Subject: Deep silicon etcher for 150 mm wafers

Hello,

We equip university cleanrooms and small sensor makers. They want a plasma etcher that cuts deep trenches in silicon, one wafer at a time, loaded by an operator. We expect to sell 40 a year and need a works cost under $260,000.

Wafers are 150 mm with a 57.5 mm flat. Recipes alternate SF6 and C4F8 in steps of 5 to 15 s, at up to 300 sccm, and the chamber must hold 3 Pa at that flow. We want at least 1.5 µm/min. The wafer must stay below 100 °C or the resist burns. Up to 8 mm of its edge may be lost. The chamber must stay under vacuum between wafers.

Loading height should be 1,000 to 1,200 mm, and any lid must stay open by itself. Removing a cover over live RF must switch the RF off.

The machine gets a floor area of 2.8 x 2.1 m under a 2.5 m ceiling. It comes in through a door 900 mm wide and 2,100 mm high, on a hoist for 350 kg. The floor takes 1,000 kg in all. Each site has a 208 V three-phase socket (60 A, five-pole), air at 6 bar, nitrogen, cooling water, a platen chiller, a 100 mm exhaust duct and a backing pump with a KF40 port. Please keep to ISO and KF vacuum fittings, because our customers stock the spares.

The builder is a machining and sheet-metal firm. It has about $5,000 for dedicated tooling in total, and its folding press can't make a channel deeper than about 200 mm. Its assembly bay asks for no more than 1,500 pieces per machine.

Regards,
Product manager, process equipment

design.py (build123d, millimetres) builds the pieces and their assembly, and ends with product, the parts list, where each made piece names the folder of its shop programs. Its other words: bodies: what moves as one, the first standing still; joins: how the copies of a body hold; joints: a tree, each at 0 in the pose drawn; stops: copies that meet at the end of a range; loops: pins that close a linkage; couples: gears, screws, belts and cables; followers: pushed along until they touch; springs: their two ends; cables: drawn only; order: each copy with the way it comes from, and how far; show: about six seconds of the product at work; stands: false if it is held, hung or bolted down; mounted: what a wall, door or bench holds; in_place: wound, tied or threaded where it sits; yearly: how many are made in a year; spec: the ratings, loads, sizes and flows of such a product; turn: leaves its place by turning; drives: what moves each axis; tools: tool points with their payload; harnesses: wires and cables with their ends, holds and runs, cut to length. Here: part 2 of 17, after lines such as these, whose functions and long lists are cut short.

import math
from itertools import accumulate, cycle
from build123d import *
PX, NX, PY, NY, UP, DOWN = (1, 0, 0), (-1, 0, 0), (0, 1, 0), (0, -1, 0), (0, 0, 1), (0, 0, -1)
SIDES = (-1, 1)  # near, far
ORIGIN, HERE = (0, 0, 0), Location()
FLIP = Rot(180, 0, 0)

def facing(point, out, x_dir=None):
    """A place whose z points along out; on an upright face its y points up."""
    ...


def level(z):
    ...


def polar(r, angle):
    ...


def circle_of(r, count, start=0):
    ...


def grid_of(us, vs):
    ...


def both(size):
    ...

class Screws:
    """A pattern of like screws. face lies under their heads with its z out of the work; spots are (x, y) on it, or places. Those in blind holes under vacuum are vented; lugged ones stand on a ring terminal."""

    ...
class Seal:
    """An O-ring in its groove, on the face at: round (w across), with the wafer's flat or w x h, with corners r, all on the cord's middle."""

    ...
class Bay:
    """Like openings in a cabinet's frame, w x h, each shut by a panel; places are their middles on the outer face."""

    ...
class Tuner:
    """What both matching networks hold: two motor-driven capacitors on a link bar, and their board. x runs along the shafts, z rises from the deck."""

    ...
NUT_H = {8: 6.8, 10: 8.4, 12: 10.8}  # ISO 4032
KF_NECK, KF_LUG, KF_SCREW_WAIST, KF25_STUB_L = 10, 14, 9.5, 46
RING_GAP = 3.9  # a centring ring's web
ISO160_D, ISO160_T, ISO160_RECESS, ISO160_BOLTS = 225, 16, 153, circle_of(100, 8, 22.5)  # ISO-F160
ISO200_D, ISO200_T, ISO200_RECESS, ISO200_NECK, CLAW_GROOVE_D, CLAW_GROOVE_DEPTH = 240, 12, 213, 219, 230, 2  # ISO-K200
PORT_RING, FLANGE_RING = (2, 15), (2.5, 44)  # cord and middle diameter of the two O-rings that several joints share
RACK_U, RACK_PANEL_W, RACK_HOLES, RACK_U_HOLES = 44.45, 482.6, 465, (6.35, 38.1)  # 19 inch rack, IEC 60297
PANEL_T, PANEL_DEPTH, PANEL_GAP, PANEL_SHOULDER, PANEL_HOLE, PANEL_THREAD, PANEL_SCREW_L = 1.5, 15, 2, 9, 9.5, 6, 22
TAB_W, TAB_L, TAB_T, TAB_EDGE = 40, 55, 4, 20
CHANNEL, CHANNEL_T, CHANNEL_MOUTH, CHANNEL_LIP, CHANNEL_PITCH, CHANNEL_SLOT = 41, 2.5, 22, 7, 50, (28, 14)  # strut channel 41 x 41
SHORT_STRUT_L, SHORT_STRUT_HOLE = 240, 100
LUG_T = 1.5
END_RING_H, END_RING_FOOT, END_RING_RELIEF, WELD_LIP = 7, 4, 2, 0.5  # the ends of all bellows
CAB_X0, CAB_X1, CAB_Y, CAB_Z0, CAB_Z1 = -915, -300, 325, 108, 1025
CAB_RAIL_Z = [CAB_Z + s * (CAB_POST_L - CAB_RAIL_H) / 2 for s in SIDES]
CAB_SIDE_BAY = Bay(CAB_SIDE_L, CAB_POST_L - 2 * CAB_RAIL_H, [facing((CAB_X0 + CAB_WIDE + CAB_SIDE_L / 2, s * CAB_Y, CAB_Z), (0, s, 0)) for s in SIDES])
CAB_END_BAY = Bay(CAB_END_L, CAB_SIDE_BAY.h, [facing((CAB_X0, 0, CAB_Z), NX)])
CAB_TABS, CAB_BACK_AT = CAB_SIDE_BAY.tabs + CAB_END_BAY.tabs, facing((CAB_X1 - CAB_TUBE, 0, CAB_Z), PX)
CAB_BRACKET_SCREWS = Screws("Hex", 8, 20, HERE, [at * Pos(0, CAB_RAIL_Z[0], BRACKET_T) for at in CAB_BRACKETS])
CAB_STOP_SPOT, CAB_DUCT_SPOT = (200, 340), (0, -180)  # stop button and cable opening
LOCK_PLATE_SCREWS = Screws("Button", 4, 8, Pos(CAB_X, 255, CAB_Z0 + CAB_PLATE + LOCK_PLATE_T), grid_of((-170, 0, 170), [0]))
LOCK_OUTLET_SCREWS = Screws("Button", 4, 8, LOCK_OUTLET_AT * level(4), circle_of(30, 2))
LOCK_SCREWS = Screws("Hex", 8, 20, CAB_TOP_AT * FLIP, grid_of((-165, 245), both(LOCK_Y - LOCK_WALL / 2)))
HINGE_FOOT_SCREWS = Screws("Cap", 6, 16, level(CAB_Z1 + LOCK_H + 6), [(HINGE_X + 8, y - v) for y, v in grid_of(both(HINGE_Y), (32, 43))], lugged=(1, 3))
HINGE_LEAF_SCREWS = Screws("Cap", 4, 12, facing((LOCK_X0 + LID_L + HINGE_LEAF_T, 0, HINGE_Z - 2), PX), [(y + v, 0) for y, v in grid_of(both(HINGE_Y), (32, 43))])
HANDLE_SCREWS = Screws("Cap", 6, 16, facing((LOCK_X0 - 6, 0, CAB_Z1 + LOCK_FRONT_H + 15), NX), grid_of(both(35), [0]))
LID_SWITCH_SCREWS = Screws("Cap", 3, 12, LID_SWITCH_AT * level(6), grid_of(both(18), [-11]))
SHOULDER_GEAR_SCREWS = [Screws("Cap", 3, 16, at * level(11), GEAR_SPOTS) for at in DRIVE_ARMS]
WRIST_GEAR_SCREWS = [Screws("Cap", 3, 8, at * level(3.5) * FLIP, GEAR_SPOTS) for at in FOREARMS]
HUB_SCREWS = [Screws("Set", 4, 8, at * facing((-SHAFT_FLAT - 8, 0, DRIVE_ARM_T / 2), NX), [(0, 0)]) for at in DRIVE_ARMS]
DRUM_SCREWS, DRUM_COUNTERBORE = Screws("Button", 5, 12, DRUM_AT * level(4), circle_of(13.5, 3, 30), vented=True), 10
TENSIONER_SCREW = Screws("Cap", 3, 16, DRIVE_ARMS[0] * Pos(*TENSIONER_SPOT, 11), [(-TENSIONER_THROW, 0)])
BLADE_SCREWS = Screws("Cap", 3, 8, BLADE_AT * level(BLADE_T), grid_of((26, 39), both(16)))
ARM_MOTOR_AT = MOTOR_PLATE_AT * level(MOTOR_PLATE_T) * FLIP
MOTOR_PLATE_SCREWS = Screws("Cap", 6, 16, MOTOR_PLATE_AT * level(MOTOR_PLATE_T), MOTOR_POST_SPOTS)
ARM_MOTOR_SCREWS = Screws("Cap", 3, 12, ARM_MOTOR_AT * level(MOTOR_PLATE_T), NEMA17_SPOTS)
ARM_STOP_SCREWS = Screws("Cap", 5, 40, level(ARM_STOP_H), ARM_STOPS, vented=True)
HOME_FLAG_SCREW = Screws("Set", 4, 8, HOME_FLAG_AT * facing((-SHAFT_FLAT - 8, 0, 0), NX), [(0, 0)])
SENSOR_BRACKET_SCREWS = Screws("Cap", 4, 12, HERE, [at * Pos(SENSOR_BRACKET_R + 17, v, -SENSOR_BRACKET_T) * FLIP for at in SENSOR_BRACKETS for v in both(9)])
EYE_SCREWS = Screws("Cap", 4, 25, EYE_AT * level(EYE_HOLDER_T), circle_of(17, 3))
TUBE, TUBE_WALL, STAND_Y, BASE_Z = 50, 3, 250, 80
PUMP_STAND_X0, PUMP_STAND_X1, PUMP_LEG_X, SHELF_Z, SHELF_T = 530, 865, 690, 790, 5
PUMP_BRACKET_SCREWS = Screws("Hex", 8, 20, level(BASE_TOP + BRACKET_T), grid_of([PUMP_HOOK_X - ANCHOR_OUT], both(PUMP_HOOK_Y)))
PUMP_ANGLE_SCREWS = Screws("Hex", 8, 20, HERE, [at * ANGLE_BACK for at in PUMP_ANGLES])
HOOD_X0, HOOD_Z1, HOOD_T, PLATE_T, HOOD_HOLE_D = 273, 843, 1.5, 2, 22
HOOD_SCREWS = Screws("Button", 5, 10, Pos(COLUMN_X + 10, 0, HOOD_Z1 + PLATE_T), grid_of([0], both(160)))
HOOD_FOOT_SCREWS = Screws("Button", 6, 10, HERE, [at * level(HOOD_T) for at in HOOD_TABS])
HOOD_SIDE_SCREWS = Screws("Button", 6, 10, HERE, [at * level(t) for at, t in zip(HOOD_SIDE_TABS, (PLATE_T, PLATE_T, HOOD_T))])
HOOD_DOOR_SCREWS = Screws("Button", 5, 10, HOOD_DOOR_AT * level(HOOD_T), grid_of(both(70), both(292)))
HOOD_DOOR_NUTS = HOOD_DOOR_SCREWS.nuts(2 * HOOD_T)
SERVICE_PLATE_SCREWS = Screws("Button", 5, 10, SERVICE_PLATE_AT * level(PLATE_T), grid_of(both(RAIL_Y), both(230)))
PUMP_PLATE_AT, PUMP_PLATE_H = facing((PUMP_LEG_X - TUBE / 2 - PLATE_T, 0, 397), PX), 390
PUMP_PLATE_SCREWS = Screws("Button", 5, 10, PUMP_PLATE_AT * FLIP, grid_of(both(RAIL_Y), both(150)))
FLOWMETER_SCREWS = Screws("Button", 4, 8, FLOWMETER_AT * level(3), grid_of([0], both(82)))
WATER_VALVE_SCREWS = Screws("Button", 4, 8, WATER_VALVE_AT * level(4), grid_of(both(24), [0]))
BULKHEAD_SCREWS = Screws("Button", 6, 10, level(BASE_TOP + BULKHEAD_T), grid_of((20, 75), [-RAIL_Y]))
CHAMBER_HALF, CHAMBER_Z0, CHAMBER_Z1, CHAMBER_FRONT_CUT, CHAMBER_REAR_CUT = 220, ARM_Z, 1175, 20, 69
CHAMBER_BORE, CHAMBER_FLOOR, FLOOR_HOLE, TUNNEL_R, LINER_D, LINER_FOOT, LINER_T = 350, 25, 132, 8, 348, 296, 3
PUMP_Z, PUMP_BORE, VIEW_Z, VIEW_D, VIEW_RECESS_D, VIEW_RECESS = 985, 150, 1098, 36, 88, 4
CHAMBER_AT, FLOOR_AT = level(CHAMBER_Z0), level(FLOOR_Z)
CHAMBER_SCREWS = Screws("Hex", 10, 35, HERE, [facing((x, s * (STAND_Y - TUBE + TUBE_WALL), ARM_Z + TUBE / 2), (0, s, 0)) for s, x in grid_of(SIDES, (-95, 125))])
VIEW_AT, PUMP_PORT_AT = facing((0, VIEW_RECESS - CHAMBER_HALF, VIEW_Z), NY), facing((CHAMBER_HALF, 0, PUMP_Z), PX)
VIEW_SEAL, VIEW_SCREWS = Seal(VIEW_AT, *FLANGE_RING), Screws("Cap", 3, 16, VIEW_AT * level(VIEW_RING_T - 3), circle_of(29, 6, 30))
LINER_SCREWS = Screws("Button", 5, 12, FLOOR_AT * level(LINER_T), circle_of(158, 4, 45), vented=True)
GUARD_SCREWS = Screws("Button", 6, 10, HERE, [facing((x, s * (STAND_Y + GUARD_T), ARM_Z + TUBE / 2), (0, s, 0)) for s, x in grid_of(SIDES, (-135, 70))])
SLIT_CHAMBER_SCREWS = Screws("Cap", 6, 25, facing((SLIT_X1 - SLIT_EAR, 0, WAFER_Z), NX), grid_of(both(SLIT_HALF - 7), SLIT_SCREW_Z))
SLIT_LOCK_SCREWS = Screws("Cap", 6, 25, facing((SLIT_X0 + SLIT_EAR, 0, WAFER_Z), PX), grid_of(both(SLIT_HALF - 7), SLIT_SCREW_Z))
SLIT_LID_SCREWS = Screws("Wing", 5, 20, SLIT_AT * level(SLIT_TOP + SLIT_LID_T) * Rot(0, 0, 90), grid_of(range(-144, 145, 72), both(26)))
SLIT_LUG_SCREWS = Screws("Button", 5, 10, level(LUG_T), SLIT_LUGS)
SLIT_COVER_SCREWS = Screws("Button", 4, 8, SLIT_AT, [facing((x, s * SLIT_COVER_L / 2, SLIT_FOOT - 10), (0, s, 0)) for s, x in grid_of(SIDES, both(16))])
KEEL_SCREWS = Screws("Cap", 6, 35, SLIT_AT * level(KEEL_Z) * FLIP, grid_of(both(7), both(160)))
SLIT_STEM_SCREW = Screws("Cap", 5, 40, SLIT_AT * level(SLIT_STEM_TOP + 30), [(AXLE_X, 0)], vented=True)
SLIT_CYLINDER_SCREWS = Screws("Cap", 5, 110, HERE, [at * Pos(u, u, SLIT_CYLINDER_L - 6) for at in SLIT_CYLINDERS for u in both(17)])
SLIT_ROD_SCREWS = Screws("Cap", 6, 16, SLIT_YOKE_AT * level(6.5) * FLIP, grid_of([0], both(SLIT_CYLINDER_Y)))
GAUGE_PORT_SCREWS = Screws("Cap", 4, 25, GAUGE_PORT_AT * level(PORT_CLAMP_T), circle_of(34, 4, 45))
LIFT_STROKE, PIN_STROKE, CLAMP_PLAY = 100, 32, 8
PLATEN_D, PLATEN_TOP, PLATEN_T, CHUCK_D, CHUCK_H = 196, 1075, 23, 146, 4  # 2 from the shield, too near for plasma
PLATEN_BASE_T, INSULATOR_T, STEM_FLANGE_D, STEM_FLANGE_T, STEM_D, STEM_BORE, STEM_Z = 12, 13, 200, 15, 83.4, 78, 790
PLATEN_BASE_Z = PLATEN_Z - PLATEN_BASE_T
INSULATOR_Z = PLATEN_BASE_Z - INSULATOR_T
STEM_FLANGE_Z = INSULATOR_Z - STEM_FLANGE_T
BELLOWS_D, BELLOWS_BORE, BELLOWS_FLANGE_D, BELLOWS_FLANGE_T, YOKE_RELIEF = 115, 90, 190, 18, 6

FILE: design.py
BELLOWS_PILOT_D, BELLOWS_PILOT_L, YOKE_RELIEF_D, STEM_SEAT, STEM_VENT_D, STEM_VENT_Z = FLOOR_HOLE - 0.1, 3, 118, 2, 4, 1004
# The bush centres the electrode on the chamber and keeps the bellows off the stem; the screws of RF box and piston rods are tightened last, to it.
STEM_BUSH_AT, STEM_BUSH_SEAT, STEM_BUSH_L, STEM_BUSH_COLLAR, STEM_PLAY = FLOOR_AT * level(YOKE_RELIEF), 88.5, 99, 3, 0.1
STEM_BUSH_SCREWS = Screws("Button", 4, 8, STEM_BUSH_AT * level(-STEM_BUSH_COLLAR) * FLIP, circle_of(51, 4, 45))
YOKE_D, YOKE_T, LIFT_R, SHIELD_Z, SHIELD_T = 126, 12, 52, 960, 3
FEED_R, FEED_D, FEED_BORE, FEED_SOCKET, FEED_Z, FEED_SEAT, RF_THREAD, RF_STUD_L = 32, 8, 5.6, 8.1, 752, 8, 6, 7
FEED_SPACER_BORE, FEED_SPACER_HOLE, FEED_SPACER_PLAY, STEM_LINER_D, STEM_LINER_WALL = 48, 8.2, 0.3, 77, 2
COOLANT_D0, COOLANT_D1, COOLANT_H, HELIUM_HOLE, HELIUM_GROOVE_W, HELIUM_GROOVE_H = 54, 124, 8, 2.5, 3, 0.3
FEED_SPOTS = circle_of(FEED_R, 4, -90)  # coolant in, helium, coolant out, RF
BIAS_LUG_AT, BIAS_LEAD_D = Pos(*FEED_SPOTS[3], FEED_Z) * Rot(0, 0, 200) * FLIP, 6  # the lead is silvered braid of 16 mm2 in a PTFE sleeve, with a loop for the lift
BIAS_LUG_SCREW = Screws("Button", 5, 10, BIAS_LUG_AT * level(LUG_T), [(0, 0)])
PIN_SPOTS, PIN_D, PIN_SEAT, PIN_HOLE, SPIDER_Z, SPIDER_T, SPINDLE_D, SPINDLE_GUIDE, SPINDLE_THREAD_L = circle_of(16, 3), 3, 3.1, 3.4, 998, 5, 6, 6.2, 15
CUP_Z, CUP_D, CUP_FLOOR, CUP_FLANGE_T, PIN_BELLOWS_D, PIN_BELLOWS_BORE, PIN_BELLOWS_L, PIN_CAP_T = 990, 46, 6, 5, 20, 9, 65, 8
PIN_CAP_D, GUIDE_SEAT, GUIDE_BUSH_D, GUIDE_COLLAR_D, GUIDE_COLLAR_T = 30, 9, 9.08, 13, 1.5
PUSH_ROD_D, PUSH_ROD_Z, FLAG_T, BRIDGE_Z, BRIDGE_T = 25, 475, 10, 410, 10
PIN_BELLOWS_Z = CUP_Z - END_RING_H - PIN_BELLOWS_L
PIN_CAP_Z = PIN_BELLOWS_Z - END_RING_H - PIN_CAP_T
BEAD_ROOM_D, BEAD_ROOM_L = 16, 14
SPINDLE_Z = PIN_CAP_Z - BEAD_ROOM_L - SPINDLE_THREAD_L
COLLAR_AT = level(755) * Rot(0, 0, 180)
COLLAR_SCREW = Screws("Cap", 4, 12, COLLAR_AT, [facing((17, 5, 6.5), PY)])
CLAMP_D, CLAMP_BORE, CLAMP_T, CLAMP_Z, CLAMP_SPOTS = 256, 142, 14, 1170, circle_of(116.5, 3)
CLAMP_SKIRT_BORE, CLAMP_SKIRT_H = 210, 44
CLAMP_BEVEL, SKIRT_LEAD_IN, SKIRT_LEAD_H = 6, 2, 6
CLAMP_POST_D, CLAMP_GUIDE_D, CLAMP_THREAD, CLAMP_STUD_L, HANGER_D = 12, 8, 8, 13, 12
STUD_VENT_D, CROSS_VENT_D, CROSS_VENT_Z = 2.5, 1.5, 4
BELLOWS_SEAL, LIP_SEAL = Seal(FLOOR_AT * FLIP, 3.5, 172), Seal(level(PLATEN_TOP), 2.6, 134, r=20, flat=True)  # the lip seal's groove of 3.5 x 2 lies 6 inside the wafer's edge all round
LIP_FOOT, LIP_PROUD, LIP_GRIP = 1, 0.5, 0.05
INSULATOR_SEALS = [Seal(level(INSULATOR_Z), 3.5, 104), Seal(level(PLATEN_BASE_Z) * FLIP, 3.5, 104)]
CUP_SEAL = Seal(level(PLATEN_BASE_Z) * FLIP, *FLANGE_RING)
BELLOWS_SCREWS = Screws("Cap", 6, 35, CHAMBER_AT * FLIP, circle_of(75, 6))
SCREW_BUSH_D, SCREW_BUSH_L, SCREW_BUSH_HOLE, SCREW_CUP_D, SCREW_CUP_L, SCREW_CUP_FLOOR = 9, 20, 9.5, 15, 20, 5
SCREW_BUSHES = [Pos(*spot, STEM_FLANGE_Z) for spot in circle_of(82, 6, 30)]
PLATEN_SCREWS = Screws("Cap", 5, 40, level(-SCREW_CUP_FLOOR), [at * FLIP for at in SCREW_BUSHES], vented=True)  # air and seals pull 360 N on each, a quarter of its preload
CUP_SCREWS = Screws("Cap", 3, 12, level(PLATEN_BASE_Z - CUP_FLANGE_T) * FLIP, circle_of(FEED_R, 4, 45))
SHIELD_SCREWS = Screws("Button", 5, 12, HERE, [facing((x, y, STEM_FLANGE_Z + STEM_FLANGE_T / 2), (x, y, 0)) for x, y in circle_of(STEM_FLANGE_D / 2 + SHIELD_T, 3, 60)], vented=True)
CLAMP_STOP_SCREWS = Screws("Button", 5, 12, level(CLAMP_Z + CLAMP_T + CLAMP_PLAY), CLAMP_SPOTS, vented=True)
LIFT_ROD_SCREWS = Screws("Cap", 6, 25, level(STEM_Z), circle_of(LIFT_R, 2))
HANGER_SPOTS = circle_of(LIFT_R, 2, 90)
HANGER_SCREWS, BRIDGE_SCREWS = Screws("Cap", 6, 25, level(STEM_Z), HANGER_SPOTS), Screws("Cap", 6, 25, level(BRIDGE_Z) * FLIP, HANGER_SPOTS)
PIN_PORTS, AIR_PORT_THREAD, AIR_PORT_L = [facing((0, -11, z), NY) for z in (-98, -8)], 5, 4  # on the pin cylinder
PIN_THROTTLES = [level(BRIDGE_Z) * at for at in PIN_PORTS]
FLAG_W, SENSOR_THREAD = 16, 8
PIN_HEAD_T, PIN_GUIDE_D, PIN_GUIDE_SPOTS, PIN_GUIDE_DROP, BRIDGE_W, BRIDGE_WINDOW = 14, 8, grid_of(both(20), [0]), 225, 64, (52, 44)
PIN_CYLINDER_SCREWS = Screws("Cap", 6, 16, level(BRIDGE_Z) * FLIP, grid_of(both(18), both(32))[::3])
PIN_SENSORS = [Rot(0, 0, turn) * facing((0, 16, rise - 65), PY) for rise, turn in ((0, -20), (PIN_STROKE, -55))]  # reed switches on the pin cylinder: pins down, pins up

# ---- RF box and lift cylinders under the chamber
RF_BOX_X, RF_BOX_Y, RF_BOX_Z, RF_BOX_T, RF_BOX_FLOOR, RF_BOX_TOP, RF_BOX_RIM = 140, 130, 625, 3, 10, 6, 21
RF_BOX_AT, RF_BOX_H = level(RF_BOX_Z), CHAMBER_Z0 - RF_BOX_Z
RF_TOP_AT, RF_COVER_THREAD, RF_COVER_U, RF_COVER_V = level(CHAMBER_Z0 - RF_BOX_TOP), 6, RF_BOX_X - 9, RF_BOX_H / 2 - 13
RF_FRAME_AT = facing((0, -RF_BOX_Y, RF_BOX_Z + RF_BOX_H / 2), NY)
RF_COVER_SPOTS = grid_of((*both(RF_COVER_U), *both(RF_COVER_U / 3)), both(RF_COVER_V)) + grid_of(both(RF_COVER_U), both(RF_COVER_V / 3))
RF_WINDOW_T = 2  # the cover clamps the window's mesh onto the frame, and through it presses the interlock's plunger
RF_COVER_AT = RF_FRAME_AT * level(RF_WINDOW_T)
RF_COVER_SCREWS = Screws("Button", RF_COVER_THREAD, 10, RF_COVER_AT * level(PLATE_T), RF_COVER_SPOTS)
RF_BOX_SCREWS = Screws("Cap", 6, 16, RF_TOP_AT * FLIP, grid_of(both(105), both(95)))
LIFT_CYLINDERS, LIFT_BODY_L, LIFT_TAIL_L = [Pos(x, 0, RF_BOX_Z) for x in both(LIFT_R)], 100 + 2 * LIFT_STROKE, 35 + LIFT_STROKE
LIFT_PISTON_T, LIFT_PISTONS = 15, (-30 - LIFT_STROKE, -60 - 2 * LIFT_STROKE)
LIFT_BORE, LIFT_BARREL, LIFT_CAP, LIFT_HOLES = 32, 36, 52, 38  # the hole square of ISO 21287 for a bore of 40
LIFT_SCREWS = [Screws("Cap", 6, 25, at * level(RF_BOX_FLOOR), grid_of(both(LIFT_HOLES / 2), both(LIFT_HOLES / 2))) for at in LIFT_CYLINDERS]
REED_SWITCHES = [at * level(-180) for at in LIFT_CYLINDERS] + [LIFT_CYLINDERS[0] * level(-252) * FLIP]  # platen up
REED_SCREWS = [Screws("Cap", 3, 16, at, [facing((12, -LIFT_BARREL / 2 - 12, -10), NY)]) for at in REED_SWITCHES]
BOX_ELBOWS = [Pos(x, y, RF_BOX_Z + RF_BOX_FLOOR) * Rot(0, 0, angle) for x, y, angle in ((120, -105, 185), (92, -80, 205), (-122, -105, 90))]  # coolant in and out, helium
FEED_ELBOWS = [Pos(x, y, FEED_Z) * Rot(0, 0, math.degrees(math.atan2(y, x)) + 75) for x, y in FEED_SPOTS[:3]]
ELBOW_ARM, ELBOW_RISE, ELBOW_NECK, ELBOW_TAIL, FERRULE_L = 22, 13, 17, 32, 12
BOX_DUCT_AT = Pos(-96, -112, RF_BOX_Z)  # in the corner, clear of the coolant loops
RF_BUSH_AT, RF_BUSH_D, RF_BUSH_BARB, RF_BUSH_BORE, LIFT_SPIGOT = facing((0, RF_BOX_Y, 657), PY), 30, 0.3, BIAS_LEAD_D, 30.2

# ---- Plasma source
RING_D, RING_T, RING_SCREW_WAY = 440, 25, 14  # the ring's screws come out through the deck
CERAMIC_D, CERAMIC_BORE, CERAMIC_H = 310, 280, 195
COIL_R, COIL_TUBE, COIL_WALL, COIL_PITCH, COIL_TURNS, COIL_Z, COIL_LEAD = 163, 8, 1, 30, 2.5, 1275, 160
COIL_SOCKET, COIL_SOCKET_L, COIL_NIPPLE_D, COIL_NIPPLE_BODY, COIL_NIPPLE_L, COIL_NIPPLE_BORE, BARB_D, BARB_L = 8.1, 6, 18, 10, 26, 4, 6, 5
COVER_NOSE_X, COVER_NOSE_Y, COVER_FOLD_X, COVER_Y, COVER_X1, COVER_Z0, COVER_Z1 = -245, 90, -88, 230, 205, 1195, 1415
COVER_T, COVER_LIP, DECK_T = 2, 16, 10
MATCH_X1, MATCH_Y, MATCH_Z1 = 580, 166, 1418
TOP_PLATE_Z1, TOP_CAP_D, TOP_CAP_T, TOP_CAP_HOLE = 1430, 448, 7, 14
DECK_Z, ROOF_Z = CHAMBER_Z1 + RING_T, COVER_Z1 - COVER_T - DECK_T
DECK_TOP, TOP_PLATE_Z, TOP_Z, COVER_H = DECK_Z + DECK_T, DECK_Z + CERAMIC_H, TOP_PLATE_Z1 + TOP_CAP_T, COVER_Z1 - COVER_Z0
RING_AT, DECK_AT, ROOF_AT, TOP_PLATE_AT, TOP_CAP_AT = (level(z) for z in (CHAMBER_Z1, DECK_Z, ROOF_Z, TOP_PLATE_Z, TOP_PLATE_Z1))
CERAMIC_SEALS = [Seal(at, 5.3, (CERAMIC_D + CERAMIC_BORE) / 2) for at in (DECK_AT, TOP_PLATE_AT * FLIP)]
RING_SCREWS, DECK_SCREWS = Screws("Cap", 6, 35, RING_AT * level(18), circle_of(205, 8, 22.5)), Screws("Cap", 6, 25, level(DECK_TOP), circle_of(185, 6, 30))
PILLAR_R, PILLAR_D, PILLAR_ANGLES, COMB_BORE, COMB_EDGE = 200, 16, (240, 120, 0), 16.1, 8
PILLAR_SPOTS = [polar(PILLAR_R, angle) for angle in PILLAR_ANGLES]
PILLAR_FOOT_SCREWS = Screws("Cap", 6, 16, DECK_AT * level(6.5) * FLIP, PILLAR_SPOTS)
PILLAR_HEAD_SCREWS = Screws("Cap", 6, 16, ROOF_AT * level(3.5), PILLAR_SPOTS)
COMBS = [Rot(0, 0, angle) * Pos(PILLAR_R, 0, COIL_Z + COIL_PITCH * (270 - angle) / 360) for angle in PILLAR_ANGLES]
COMB_SCREWS = Screws("Set", 4, 8, HERE, [at * facing((PILLAR_D / 2 + 8, 0, COIL_PITCH), PX) for at in COMBS])
CORNER_RUN = Vector(COVER_FOLD_X - COVER_NOSE_X, COVER_Y - COVER_NOSE_Y)
SIDE_COVERS = [facing((0, s * COVER_Y, COVER_Z0), (0, s, 0)) for s in SIDES]
CORNER_COVERS = [facing((COVER_NOSE_X + CORNER_RUN.X / 2, s * (COVER_NOSE_Y + CORNER_RUN.Y / 2), COVER_Z0), (-CORNER_RUN.Y, s * CORNER_RUN.X, 0)) for s in SIDES]
NOSE_COVER_AT = facing((COVER_NOSE_X, 0, COVER_Z0), NX)

COVER_ROW, COVER_MID, COVER_HIGH, COVER_POST, COVER_POST_X, NOSE_POST_Y = DECK_Z + DECK_T / 2 - COVER_Z0, 90, 170, 12, -70, 75
COVER_POSTS = [Pos(COVER_POST_X, s * (COVER_Y - COVER_T - COVER_POST / 2), DECK_TOP) * Rot(0, 0, 90 * s) for s in SIDES]
COVER_POSTS += [Pos(COVER_NOSE_X + COVER_T + COVER_POST / 2, y, DECK_TOP) * Rot(0, 0, 180) for y in both(NOSE_POST_Y)]
COVER_POST_SCREWS = Screws("Cap", 4, 12, HERE, [at * Pos(-10, 0, ROOF_Z + 5 - DECK_TOP) for at in COVER_POSTS])
COVER_SCREWS = Screws("Button", 5, 10, HERE, [at * Pos(-s * x, v) for s, at in zip(SIDES, SIDE_COVERS) for x, v in ((COVER_POST_X, COVER_MID), *grid_of((COVER_POST_X, 38, 134), [COVER_ROW]))]
                      + [NOSE_COVER_AT * Pos(*spot) for spot in ((0, COVER_ROW), *grid_of(both(NOSE_POST_Y), (COVER_ROW, COVER_MID, COVER_HIGH)))])
LIP_SCREWS = Screws("Cap", 4, 12, HERE, [at * facing((-s * x, COVER_H, -10), PY) for s, at in zip(SIDES, SIDE_COVERS) for x in (-55, 60, 125, 185)]
                    + [at * facing((u, COVER_H, -10), PY) for at in (*CORNER_COVERS, NOSE_COVER_AT) for u in both(62)])
BRAID_SCREW = Screws("Cap", 4, 12, level(COVER_Z1 + LUG_T), [(45, 10 - COVER_Y)])  # takes the earth braid of the box on the top plate
TOP_GAP, TOP_SHOULDER_D, TOP_SHOULDER_L = 1.5, 8, 16  # the top plate lies on the ceramic alone, and floats over the roof
TOP_SCREWS = Screws("Shoulder", 6, 27, ROOF_AT * level(DECK_T + TOP_SHOULDER_L), circle_of(185, 6, 30))
TOP_SPRING_D, TOP_SPRING_WIRE, TOP_SPRING_L, TOP_SPRING_FREE = 12.5, 1.8, 11, 14.5  # 100 N each
TOP_SPRINGS, RF_GASKET_AT = [at * level(-TOP_SPRING_L) for at in TOP_SCREWS.places], ROOF_AT * level(DECK_T)
HOIST_THREAD, HOIST_SPOTS, HOIST_HOLE = 8, circle_of(185, 3), 22  # for eye bolts: with the ring's screws out, the source lifts off whole
SHOWER_D, SHOWER_T, SHOWER_HOLE, PLENUM_D, PLENUM_H, GAS_WAY_D = 200, 5, 1, 160, 4, 6
SHOWER_SINK_D, SHOWER_SINK = 10, 2.8
GAS_FLANGE_D, GAS_FLANGE_T, GAS_INLET_SEAL = 36, 5, Seal(TOP_CAP_AT, *PORT_RING)
GAS_INLET_SCREWS = Screws("Cap", 4, 12, TOP_CAP_AT * level(GAS_FLANGE_T), circle_of(13.5, 3, 60))
SHOWER_AT = level(TOP_PLATE_Z - SHOWER_T)
SHOWER_SCREWS = Screws("Button", 5, 12, SHOWER_AT * level(SHOWER_SINK) * FLIP, circle_of(90, 6), vented=True)
WATERWAY_R0, WATERWAY_R1, WATERWAY_H, WATERWAY_LID, WATERWAY_LEDGE, WATERWAY_DAM = 55, 90, 10, 3, 3, 18
WATER_BLOCK_H, WATER_BLOCK_ANGLE, WATER_PORT_D, STUD_COUPLING_L = 34, -55, 8, 28
WATER_BLOCK_AT = Rot(0, 0, WATER_BLOCK_ANGLE) * Pos((WATERWAY_R0 + WATERWAY_R1) / 2, 0, TOP_PLATE_Z1)
WATER_BLOCK_PORTS = grid_of([0], both(17))
WATER_BLOCK_SCREWS = Screws("Cap", 4, 25, WATER_BLOCK_AT * level(15), grid_of(both(11), [0]))
WATER_BLOCK_SEALS = [Seal(WATER_BLOCK_AT * Pos(*spot) * FLIP, *PORT_RING) for spot in WATER_BLOCK_PORTS]
WATER_ELBOW_H, WATER_ELBOW_L, GAS_INLET_H, GAS_INLET_L, STANDPIPE_D, STANDPIPE_SEAT = 45, 40, 76, 110, 10, 12
WATER_ELBOWS = [Pos((WATER_BLOCK_AT * Pos(u, v, TOP_CAP_T + WATER_BLOCK_H)).position) * Rot(0, 0, -45) for u, v in WATER_BLOCK_PORTS]
TERMINAL_BOX_AT = Pos(-100, -20, TOP_Z)
TERMINAL_BOX_SCREWS = Screws("Cap", 4, 25, TERMINAL_BOX_AT * level(2), grid_of([0], both(38)))

# ---- Tuners
STRAP_W, STRAP_T, STRAP_END, STRAP_FOOT, LEAD_WAY_D = 25, 1.5, 13, 22, 16
CAPACITOR_Y, CAPACITOR_H, CAPACITOR_D, CAPACITOR_L, COUPLING_GAP = 70, 60, 55, 115, 26
CAPACITOR_WALL_T, MOTOR_WALL_T, MATCH_WALL_W, MATCH_WALL_H, CAPACITOR_SHAFT_HOLE = 12, 8, 220, 100, 12
LINK_BAR_T, CAPACITOR_HEAD_HOLE = 4, 8.5
CAPACITOR_WALL_X, MOTOR_WALL_X = CAPACITOR_L + LINK_BAR_T, CAPACITOR_L + 70
BOARD_X, BOARD_L, BOARD_W, BOARD_T, BOARD_RISE, BOARD_SPOTS = 252, 80, 160, 1.6, 8, grid_of(both(35), both(75))
N_JACK_D, N_JACK_L, N_PITCH, N_PLUG_D, N_PLUG_GRIP, N_PLUG_L, COAX_D = 15.88, 20, 1.058, 20, 8, 30, 10.3  # type N, 5/8-24, for RG213

# ---- The coil's matching box
MATCH_X0, MATCH_END = COVER_X1 + 1, MATCH_X1 - COVER_T
MATCH_L, MATCH_H = MATCH_END - MATCH_X0, MATCH_Z1 - COVER_T - DECK_TOP
MATCH_SIDES = [facing((MATCH_X0 + MATCH_L / 2, s * MATCH_Y, DECK_TOP + MATCH_H / 2), (0, s, 0), PX) for s in SIDES]
MATCH_LID_AT, MATCH_BACK_AT = Pos(MATCH_X0 + MATCH_L / 2, 0, MATCH_Z1 - COVER_T), facing((MATCH_END, 0, DECK_Z), PX)
MATCH_SPOTS = grid_of((-160, 0, 160), both(MATCH_Y - 12))
MATCH_LID_SCREWS = Screws("Button", 4, 8, MATCH_LID_AT * level(COVER_T), MATCH_SPOTS)
MATCH_FOOT_SCREWS = Screws("Cap", 4, 12, Pos(MATCH_X0 + MATCH_L / 2, 0, DECK_Z) * FLIP, MATCH_SPOTS)
MATCH_BACK_SCREWS = Screws("Button", 4, 8, MATCH_BACK_AT * level(COVER_T), grid_of(both(MATCH_Y - 12), [DECK_T + MATCH_H / 2 + v for v in both(52)]) + grid_of(both(97), [DECK_T / 2]))
STRAP_X, CAPACITOR_X, CAPACITOR_Z = 154, 270, DECK_TOP + CAPACITOR_H
COIL_TUNER = Tuner(Pos(CAPACITOR_X, 0, DECK_TOP))
COIL_NIPPLES = [facing((STRAP_X + STRAP_T / 2, s * COIL_R, COIL_Z + (s > 0) * COIL_PITCH * COIL_TURNS), PX) for s in SIDES]
FEED_STRAP_AT, COIL_EARTH_AT = Pos(STRAP_X, -COIL_R, CAPACITOR_Z), Pos(STRAP_X, COIL_R, DECK_TOP)
STRAP_SCREWS = Screws("Button", 6, 10, HERE, [COIL_TUNER.capacitors[0] * level(-STRAP_T) * FLIP, COIL_EARTH_AT * Pos(STRAP_END, 0, STRAP_T)])
FAN_AT, FAN_HOLES = Pos(300, 0, DECK_TOP), 50
FAN_VENT_D, FAN_VENTS = 6.5, circle_of(16, 10) + circle_of(25.5, 16)  # through the thick deck they keep fingers out and damp the RF by 50 dB
FAN_SCREWS = Screws("Cap", 4, 25, FAN_AT * level(15), [(u, u) for u in both(FAN_HOLES / 2)])
COUPLER_AT, DECK_DUCTS, DECK_DUCT = Pos(415, -138, DECK_Z), [(535, 125)], (50, 26)
SOURCE_GLAND_AT, DETECTOR_LEAD_X, DETECTOR_LEAD_D = Pos(535, -135, DECK_Z) * FLIP, 18, 6.5
COUPLER_SCREWS = Screws("Cap", 4, 12, COUPLER_AT * level(-3) * FLIP, grid_of((-32, 52), [0]))

# ---- The platen's matching box, behind the RF box: x runs down its base, and z toward the RF box
BIAS_W, BIAS_DEEP, BIAS_X0, BIAS_L, LF_L, BIAS_SEAM = 276, 108, -105, 420, 78, 2
BIAS_AT, BIAS_X1 = facing((0, RF_BOX_Y + BIAS_DEEP, 610), NY, DOWN), BIAS_X0 + BIAS_L + BIAS_SEAM + LF_L
BIAS_HOUSING_AT, LF_COVER_AT = BIAS_AT * Pos(BIAS_X0, 0, BIAS_DEEP), BIAS_AT * Pos(BIAS_X1, 0, BIAS_DEEP) * Rot(0, 0, 180)
BIAS_HOUSING_SCREWS = Screws("Button", 5, 10, BIAS_HOUSING_AT * level(-COVER_T) * FLIP, grid_of((15, 70), both(100)))
BIAS_BASE_SCREWS = Screws("Button", 5, 10, BIAS_AT, [facing((x, s * BIAS_W / 2, -DECK_T / 2), (0, s, 0)) for x, s in grid_of((-70, 280, BIAS_X1 - LF_L / 2), SIDES)])
BIAS_TUNER = Tuner(BIAS_AT)
BIAS_WIRE, BIAS_COIL_R, BIAS_COIL_PITCH, BIAS_COIL_TURNS, BIAS_COIL_LEAD, BIAS_HOOK_R, BIAS_HOOK_L = 3, 25, 7, 6, 60, 4.7, 8  # 1.4 microhenry
BIAS_COIL_AT = BIAS_AT * facing((-BIAS_WIRE / 2, BIAS_COIL_LEAD - CAPACITOR_Y, CAPACITOR_H + BIAS_HOOK_R - BIAS_COIL_R), NX, NY)
BIAS_COIL_SCREW = Screws("Button", 6, 10, BIAS_TUNER.capacitors[0] * level(-BIAS_WIRE) * FLIP, [(0, 0)])
RELAY_THREAD, RELAY_POST_D, RELAY_H = 14, 8, CAPACITOR_H + BIAS_HOOK_R
RELAY_AT = BIAS_AT * Pos(-BIAS_WIRE / 2 - BIAS_COIL_PITCH * BIAS_COIL_TURNS, 2 * BIAS_COIL_LEAD - CAPACITOR_Y - RELAY_POST_D / 2)
BIAS_DETECTOR_AT, BIAS_GLAND_AT = (BIAS_AT * Pos(*spot, -DECK_T) * FLIP for spot in ((70, 0), (290, 112)))
BIAS_DETECTOR_SCREWS = Screws("Cap", 4, 12, BIAS_DETECTOR_AT * level(3), grid_of([0], both(30)))
LF_TRANSFORMER_AT = BIAS_AT * Pos(BIAS_X1 - LF_L / 2, 0)
LF_TRANSFORMER_SCREWS = Screws("Cap", 4, 12, LF_TRANSFORMER_AT * level(3), grid_of([0], both(70)))
TUNERS, TUNER_AXES = [COIL_TUNER, BIAS_TUNER], ("coil tune", "coil load", "bias tune", "bias load")
CAPACITORS, MATCH_COUPLINGS = COIL_TUNER.capacitors + BIAS_TUNER.capacitors, COIL_TUNER.couplings + BIAS_TUNER.couplings
GEAR_MOTORS = [ARM_MOTOR_AT, *COIL_TUNER.motors, *BIAS_TUNER.motors]

# ---- RF interlocks, all in series: each cover over live RF presses a plunger, which points along its switch's -y
SWITCH_T, PLUNGER_D, PLUNGER_Z, PLUNGER_HOLE = 10.3, 5, 7, 7
SWITCH_REACH = 28  # from the middle of a switch to its cover
DOOR_SWITCH_AT = RF_TOP_AT * Pos(0, SWITCH_REACH - RF_BOX_Y) * Rot(0, 180, 0)  # its plunger comes through the RF box's frame; drawn pressed
COVER_SWITCHES = [at * facing((u, DECK_TOP - COVER_Z0, -COVER_T - SWITCH_REACH), PY, PX) for at, u in zip((*SIDE_COVERS, *CORNER_COVERS, NOSE_COVER_AT), (130, -130, 0, 0, 35))]
COVER_SWITCHES += [facing((MATCH_END, 0, MATCH_Z1 - COVER_T - SWITCH_REACH), NX, PY)]  # on the matching box's back, under its lid: it opens if either is off
COVER_SWITCHES += [BIAS_AT * Pos(x, COVER_T + SWITCH_REACH - BIAS_W / 2) for x in (245, BIAS_X1 - LF_L / 2)]  # housing, LF cover
SIDE_SWITCHES = [Pos(255, s * (MATCH_Y - COVER_T - SWITCH_REACH), DECK_TOP) * Rot(0, 0, 90 + 90 * s) for s in SIDES]
DOOR_SWITCH_SCREWS, DECK_SWITCH_SCREWS, BACK_SWITCH_SCREWS, BIAS_SWITCH_SCREWS = (
    Screws("Cap", 3, length, HERE, [at * Pos(s * 11.1, s * 5.15, SWITCH_T) for at in places for s in SIDES])
    for length, places in ((16, [DOOR_SWITCH_AT]), (16, COVER_SWITCHES[:5] + SIDE_SWITCHES), (12, COVER_SWITCHES[5:6]), (16, COVER_SWITCHES[6:])))

# ---- Pump line
THROTTLE_X, THROTTLE_T, THROTTLE_STROKE, ADAPTER_X1, ADAPTER_NECK, SPOOL_D = 400, 70, 161, 545, 24, 159
THROTTLE_AT, PUMP_FLANGE_AT = (facing((x, 0, PUMP_Z), PX) for x in (THROTTLE_X, ADAPTER_X1))
SPOOL_FLANGES = [PUMP_PORT_AT * level(RING_GAP), THROTTLE_AT * level(-RING_GAP) * FLIP]
SPOOL_SEAT, SPOOL_WALL, ADAPTER_FLOOR = 8, 3, 6
SPOOL_AT, SPOOL_L = SPOOL_FLANGES[0] * level(SPOOL_SEAT), THROTTLE_X - CHAMBER_HALF - 2 * (RING_GAP + SPOOL_SEAT)
SPOOL_SCREWS = [Screws("Hex", 10, 35, at * level(ISO160_T), ISO160_BOLTS) for at in SPOOL_FLANGES]
ADAPTER_AT, ADAPTER_L = THROTTLE_AT * level(THROTTLE_T + RING_GAP), ADAPTER_X1 - THROTTLE_X - THROTTLE_T - RING_GAP
ADAPTER_NUTS = [ADAPTER_AT * Pos(u, v, ISO160_T) for u, v in ISO160_BOLTS]
ISO160_RINGS = [at * level(-RING_GAP / 2) for at in (*SPOOL_FLANGES, ADAPTER_AT)]
MANOMETER_PORT, MANOMETER_STUB_L = facing((277, -175, PUMP_Z), NY, UP), 100
SPOOL_GAUGE_PORT, GAUGE_HEAD_Z = facing((340, PUMP_BORE / 2 + KF25_STUB_L, PUMP_Z), PY), (90, 155)
TURBO_AT, TURBO_D, TURBO_L = PUMP_FLANGE_AT * level(RING_GAP), 240, 320
CLAW_COUNT, CLAW_W, CLAW_BACK, CLAW_SCREW_X, CLAW_END, CLAW_HEELS = 12, 22, 17, 8, 23, (8, -5)  # with the cradle's straps they hold the pump if its rotor crashes
CLAWS = [PUMP_FLANGE_AT * Rot(0, 0, 360 * (k + 0.5) / CLAW_COUNT) * Pos(ISO200_D / 2, 0, RING_GAP / 2) for k in range(CLAW_COUNT)]
CLAW_SCREWS = Screws("Hex", 10, 35, HERE, [at * FLIP * Pos(CLAW_SCREW_X, 0, CLAW_END) for at in CLAWS])
SADDLE_X, SADDLE_HALF, SADDLE_T, SADDLE_DROP, SADDLE_EAR, STUD_Y, STUD_L, BAND_STRAP_T = (610, 712), 160, 30, 40, 70, 143, 200, 2
SADDLES = [facing((x - SADDLE_T / 2, 0, PUMP_Z), PX) for x in SADDLE_X]
STUD_SPOTS, STUD_TOP = grid_of(SADDLE_X, both(STUD_Y)), PUMP_Z - SADDLE_DROP + 22
STUD_NUT_Z = (SHELF_Z - SHELF_T - NUT_H[12], SHELF_Z, PUMP_Z - SADDLE_DROP - SADDLE_EAR - NUT_H[12], PUMP_Z - SADDLE_DROP + BAND_STRAP_T)
SHELF_AT = Pos((PUMP_STAND_X0 + PUMP_STAND_X1) / 2, 0, SHELF_Z - SHELF_T)
FORELINE_X, FORELINE_Y, BACKING_Z, NIPPLE_L, BACKING_VALVE_L = 770, 45, 835, 80, 130
BACKING_PORT = facing((FORELINE_X, FORELINE_Y, BACKING_Z), DOWN)
NIPPLE_END = BACKING_PORT * level(RING_GAP + NIPPLE_L)
BACKING_VALVE_AT = NIPPLE_END * level(RING_GAP)  # shuts for roughing, and when power or the backing pump fails
FORELINE_PORT = BACKING_VALVE_AT * level(BACKING_VALVE_L)
FORELINE_ELBOW_AT, KF40_ELBOW = Pos((FORELINE_PORT * level(RING_GAP)).position), 65
FORELINE_JOINT = FORELINE_ELBOW_AT * facing((-KF40_ELBOW, 0, -KF40_ELBOW), NX)
FORELINE_AT, FORELINE_BACK_X, FORELINE_END = Pos((FORELINE_JOINT * level(RING_GAP)).position), 575, (775, 114, 136)
OUTLET_JOINT = facing(FORELINE_END, PY) * level(-NIPPLE_L - RING_GAP)
OUTLET_ELBOW_AT = facing(OUTLET_JOINT.position - Vector(KF40_ELBOW, KF40_ELBOW), NX, NY)
FORELINE_D, FORELINE_WALL, FORELINE_BEND, FORELINE_STAY_D = 40, 1.5, 60, 14
FORELINE_FLANGES = [facing(at.position, PX) for at in (FORELINE_AT, OUTLET_ELBOW_AT * level(RING_GAP))]
FORELINE_CORNERS = [Vector(FORELINE_BACK_X, at.position.Y, at.position.Z) for at in FORELINE_FLANGES]  # behind the plate
FORELINE_FALL = (FORELINE_CORNERS[1] - FORELINE_CORNERS[0]).normalized()
FORELINE_SIDE = FORELINE_FALL.cross(Vector(PX))
TAPE_W, TAPE_T, TAPE_PITCH, TAPE_TURNS, FORELINE_SWITCH_DROP = 25, 1.5, 70, (-2.25, 4.75), 150  # the turns count from the switch; ports and stay stand between them
TAPE_TAIL = [(740, -135, 520), (740, -113, 465), (745, -105, 390), (750, -117, 320), (770, -138, 250), (798, -136, 195), (804, -103, 166), (804, -58, 168), (800, -18, 194), (785, 25, 205),
             (760, 60, 220), (742, 66, 262), (740, 42, 308), (742, 2, 362), (744, 8, 425), (748, 38, 475), (750, 18, 520), (744, -4, 560)]  # its cold end hangs in front of the plate
TAPE_CREST = [(722, -14, 594), (680, -15, 602), (640, -7, 597), (616, 16, 576)]  # over the plate's edge
FORELINE_SWITCH_PORT, FORELINE_ROUGHING_PORT = (facing(FORELINE_CORNERS[0] + FORELINE_FALL * (FORELINE_SWITCH_DROP + k * TAPE_PITCH) + FORELINE_SIDE * reach, FORELINE_SIDE)
                                                for k, reach in enumerate((16 + MANOMETER_STUB_L, 12 + KF25_STUB_L)))
FORELINE_STAY_SPOT = FORELINE_CORNERS[0] + FORELINE_FALL * (FORELINE_SWITCH_DROP + 1.75 * TAPE_PITCH) - PUMP_PLATE_AT.position
FORELINE_SCREW = Screws("Button", 6, 10, PUMP_PLATE_AT * level(PLATE_T), [(FORELINE_STAY_SPOT.Y, FORELINE_STAY_SPOT.Z)])

# ---- Operator stand: two shelves between two posts, the near one on the lock cabinet and the far one on a foot
POST_X, POST_W, POST_D, POST_Z1 = -735, 80, 25, 2100
TRAY_W, TRAY_D, TRAY_T, TRAY_WEB_H, TRAY_WEB_TOP, TRAY_LIP_H, TRAY_Z = 560, 405, 3, 150, 200, 50, (1126, 1823)
TRAYS = [Pos(POST_X, CAB_Y + POST_D + TRAY_D / 2, z) for z in TRAY_Z]
POSTS = [TRAYS[0] * Rot(0, 0, angle) * Pos(0, -(TRAY_D + POST_D) / 2, CAB_Z0 - TRAY_Z[0]) for angle in (0, 180)]
POST_FACES = [at * facing((0, -POST_D / 2, -CAB_Z0), NY) for at in POSTS]

POST_SCREWS = Screws("Button", 6, 10, facing((POST_X, CAB_Y + TUBE_WALL, 0), PY), grid_of(both(20), CAB_RAIL_Z))
POST_PLUGS, POST_PLUG_D = [at * Pos(0, 1859) for at in POST_FACES], 22
POST_CLIP_HOLES, POST_CLIP_D = [POST_FACES[0] * Pos(0, z) for z in (1275, 1595, 1915)], 4.5
POST_FACE_SCREWS = Screws("Button", 6, 10, POST_FACES[0] * Pos(0, 1753), [Pos(u, 0, -deep) for deep, u in grid_of((0, POST_D + TRAY_D), both(16))])
TRAY_SCREWS = Screws("Button", 6, 10, HERE, [at * Pos(0, z + v, -POST_D - TRAY_T) * FLIP for at, rows in zip(POST_FACES, ((30, 125), (30,))) for z, v in grid_of(TRAY_Z, rows)])
POST_FOOT_AT = POSTS[1] * level(-CAB_Z0)
MONITOR_AT, KEYBOARD_AT, PRINTER_AT = TRAYS[0] * Pos(185, 20, TRAY_T), TRAYS[0] * Pos(-145, 0, TRAY_T), TRAYS[1] * Pos(47, 0, TRAY_T)

# ---- Electronics rack
RACK_X0, RACK_X1, RACK_Y, RACK_W, RACK_Z0, RACK_Z1 = -720, 100, 1090, 600, 125, 1878  # the mains cord bends up under the floor
RACK_FRONT, RACK_RAIL_H, RACK_FLOOR_T, RACK_BAY_Z1 = 100, 70, 4, 1722
RACK_POST_Z, RACK_POST_Y = RACK_Z0 + RACK_FLOOR_T, [RACK_Y + y for y in both((RACK_W - TUBE) / 2)]
RACK_POST_L, RACK_BAY_Z0 = RACK_Z1 - PANEL_T - RACK_POST_Z, RACK_POST_Z + RACK_RAIL_H
RACK_SIDE_L, RACK_END_L, RACK_BAY_H = RACK_X1 - RACK_X0 - RACK_FRONT - TUBE, RACK_W - 2 * TUBE, RACK_BAY_Z1 - RACK_BAY_Z0
RACK_RAIL_Z, RACK_BAY_X = (RACK_BAY_Z0 - RACK_RAIL_H / 2, RACK_BAY_Z1 + RACK_RAIL_H / 2), RACK_X0 + RACK_FRONT + RACK_SIDE_L / 2
RACK_AT, RACK_FOOT_SPOTS = Pos((RACK_X0 + RACK_X1) / 2, RACK_Y, 0), grid_of(both(335), both(225))
RACK_FRONT_POSTS, RACK_BACK_POSTS = ([Pos(x, y, RACK_POST_Z) for y in RACK_POST_Y] for x in (RACK_X0 + RACK_FRONT / 2, RACK_X1 - TUBE / 2))
RACK_SIDE_RAILS = [facing((RACK_X0 + RACK_FRONT, y, z), PX) for z, y in grid_of(RACK_RAIL_Z, RACK_POST_Y)]
RACK_END_RAILS = [facing((x, RACK_Y - RACK_END_L / 2, z), PY) for z, x in grid_of(RACK_RAIL_Z, (RACK_X0 + TUBE / 2, RACK_X1 - TUBE / 2))]
RACK_SIDE_BAY = Bay(RACK_SIDE_L, RACK_BAY_H, [facing((RACK_BAY_X, RACK_Y + s * RACK_W / 2, RACK_BAY_Z0 + RACK_BAY_H / 2), (0, s, 0)) for s in SIDES], (-1,))
RACK_BACK_BAY = Bay(RACK_END_L, RACK_BAY_H, [facing((RACK_X1, RACK_Y, RACK_BAY_Z0 + RACK_BAY_H / 2), PX)], SIDES)
RACK_LATCHES, LATCH_W = [at * Pos(0, RACK_BAY_H / 2 - TAB_L + TAB_EDGE) for at in RACK_SIDE_BAY.places], 26
LATCH_TABS = [at * level(-PANEL_DEPTH) * Rot(0, 0, 180) for at in RACK_LATCHES]
RACK_TABS = RACK_SIDE_BAY.tabs + RACK_BACK_BAY.tabs + LATCH_TABS
RACK_FAN_X, RACK_FLOOR_AT, RACK_CAP_AT = 220, RACK_AT * level(RACK_Z0), RACK_AT * level(RACK_Z1)
RACK_GROMMETS = [Pos(x, y, RACK_POST_Z - PLATE_T) * Rot(0, 0, 90) for x, y in ((-90, 940), (-25, 940), (-20, 1200))]  # control, RF, power
RACK_AIR_SLOT, RACK_AIR_SPOTS = (90, 8), grid_of((-70, 35, 140), range(-160, 161, 16))
CORD_X, CORD_Y = -135, 1270
MAINS_GLAND_AT, MAINS_PLUG_AT = Pos(CORD_X, CORD_Y, RACK_POST_Z), facing((1140, CORD_Y, 52), PX)
CORD_TABS = [facing((RACK_X1 - TAB_W / 2, CORD_Y, RACK_Z0 + TAB_EDGE - TAB_L), NY) * level(TAB_T / 2) * Rot(0, 0, 180)]  # the cord is tied under it
MAINS_CORD_D, MAINS_HOLE, MAINS_STUB_L, MAINS_FLATS, MAINS_GLAND_H, MAINS_BARB = 28, 50.5, 12, 60, 48, 0.4  # H07RN-F 5G16, for 60 A, in a gland for an M50 hole
CAP_TABS = [Pos(x, RACK_Y + s * (RACK_END_L / 2 - TAB_EDGE), RACK_Z1 - PANEL_T) * Rot(0, 0, 90 - 90 * s) for x, s in grid_of((RACK_X0 + RACK_FRONT / 2, RACK_X1 - TUBE / 2), SIDES)]
CAP_SCREWS = Screws("Button", 6, 10, level(PANEL_T), CAP_TABS)
FAN_PLATE_AT, RACK_FAN_W, RACK_FAN_T, RACK_FAN_HOLES = RACK_AT * level(RACK_BAY_Z1 + RACK_RAIL_H), 120, 38, 105
RACK_FANS = [FAN_PLATE_AT * Pos(RACK_FAN_X, y, PLATE_T) for y in both(110)]
RACK_FAN_SCREWS = Screws("Cap", 4, 12, HERE, [at * Pos(u, u, 6) for at in RACK_FANS for u in both(RACK_FAN_HOLES / 2)])
LOUVRE_L, LOUVRE_W, LOUVRE_H, LOUVRE_PITCH, LOUVRE_COUNT, LOUVRE_Y = 98, 14, 6, (123, 26), (5, 3), RACK_BAY_H / 2 - 118
VENT_COUNT, VENT_PITCH, VENT_W, VENT_H, CAP_NOTCH = 61, 9.5, 4.5, 40, 70
RACK_FACE_X, RACK_STRIP_W, RACK_STRIP_T, FASCIA_T = RACK_X0 + 45, 25, 4, 3
RACK_STRIPS = [facing((RACK_FACE_X + RACK_STRIP_T * (s > 0), RACK_Y + s * (RACK_END_L - RACK_STRIP_W) / 2, RACK_BAY_Z0 + RACK_BAY_H / 2), (s, 0, 0)) for s in SIDES]
UNIT_HEIGHTS = (5, 3, 3, 3, 2, 4, 6, 8)  # from below: coil, bias and LF generators, turbo and throttle controllers, computer, controller, mains
UNIT_DEPTHS = (520, 450, 450, 400, 300, 450, 300, 125)
FIRST_U_Z = RACK_BAY_Z0 + 6
UNITS = [facing((RACK_FACE_X, RACK_Y, FIRST_U_Z + RACK_U * (sum(UNIT_HEIGHTS[:k]) + high / 2)), NX) for k, high in enumerate(UNIT_HEIGHTS)]
UNIT_SCREWS = [Screws("Button", 6, 10, at * level(FASCIA_T), grid_of(both(RACK_HOLES / 2), both(RACK_U * high / 2 - RACK_U_HOLES[high > 2]))) for at, high in zip(UNITS, UNIT_HEIGHTS)]
RUNNER_L, RUNNER_LEG, RUNNER_T, UNIT_INSET, UNIT_OVERHANG = 720, 40, 3, 5, 300  # a unit that is no deeper hangs on its front screws
RUNNERS = [Pos(RACK_BAY_X, RACK_Y + s * RACK_END_L / 2, at.position.Z - RACK_U * high / 2 + UNIT_INSET - RUNNER_T) * Rot(0, 0, 90 + 90 * s)
           for at, high, deep in zip(UNITS, UNIT_HEIGHTS, UNIT_DEPTHS) if deep > UNIT_OVERHANG for s in SIDES]
MAINS_AT, MAINS_H, MAINS_TRAY_W, MAINS_TRAY_D = UNITS[-1], RACK_U * UNIT_HEIGHTS[-1] - 0.8, 440, 300  # the tray behind it carries the terminals
MAINS_TRAY_AT = Pos(RACK_FACE_X + 185, RACK_Y, MAINS_AT.position.Z - MAINS_H / 2 + FASCIA_T) * Rot(0, 0, 90)
LACING_BARS = {name: facing((x, RACK_Y + s * (RACK_END_L / 2 - RUNNER_LEG - RACK_STRIP_T), FAN_PLATE_AT.position.Z - RACK_BAY_H / 2), (0, -s, 0))  # one for each loom, signals near and mains far
               for name, s, x in (("signal", -1, -140), ("control", -1, -80), ("rf", -1, -20), ("mains", 1, -80), ("cord", 1, CORD_X), ("power", 1, -20))}
FAN_BUSH_AT, RACK_EARTH_AT = FAN_PLATE_AT * Pos(130, -190, PLATE_T) * FLIP, FAN_PLATE_AT * facing((10, 80, 0), DOWN, PY)
PANEL_SWITCHES = [MAINS_AT * Pos(150, 110, FASCIA_T), CAB_END_BAY.places[0] * Pos(*CAB_STOP_SPOT), MAINS_AT * Pos(-150, 110, FASCIA_T)]  # stop, stop, isolator
SWITCH_HOLE, SWITCH_NOTCH, SWITCH_NOTCH_V = 22.5, 3.2, 12.9  # IEC 60947-5-1: the notch keeps a switch from turning on its wires

# ---- Purge panel on its struts
PURGE_X0, PURGE_X1, PURGE_W, PURGE_H, PURGE_Z, PURGE_DOOR_D = 540, 750, 380, 600, 1796, 18
UPRIGHT_Y, UPRIGHT_L, WALL_STRUT_L = 300, 2200, 650
PURGE_BOX_AT, PURGE_DOOR_AT = facing((PURGE_X0, 0, PURGE_Z), NX), facing((PURGE_X1, 0, PURGE_Z), PX)
PURGE_PLATE_AT = facing((PURGE_X0 + PANEL_T + PANEL_DEPTH, 0, PURGE_Z), PX)
PURGE_BOX_D = PURGE_X1 - PURGE_X0 - PURGE_DOOR_D - 2
WALL_STRUTS = [facing((PURGE_X0 - TAB_T, 0, PURGE_Z + v), PX) for v in both(PURGE_H / 2 + 25)]
UPRIGHTS = [facing((PURGE_X0 - TAB_T - CHANNEL, y, 0), PX) for y in both(UPRIGHT_Y)]
SIDE_STRUTS = [UPRIGHTS[1] * Pos(SHORT_STRUT_HOLE, z, CHANNEL) for z in (1100, 2000)]  # the room's supply lines are clipped to these
WALL_STRUT_SCREWS = Screws("Hex", 8, 20, Pos(CHANNEL_T - CHANNEL, 0), [at * Pos(y, 0) for at in WALL_STRUTS for y in both(UPRIGHT_Y)] + [at * Pos(-SHORT_STRUT_HOLE, 0) for at in SIDE_STRUTS])
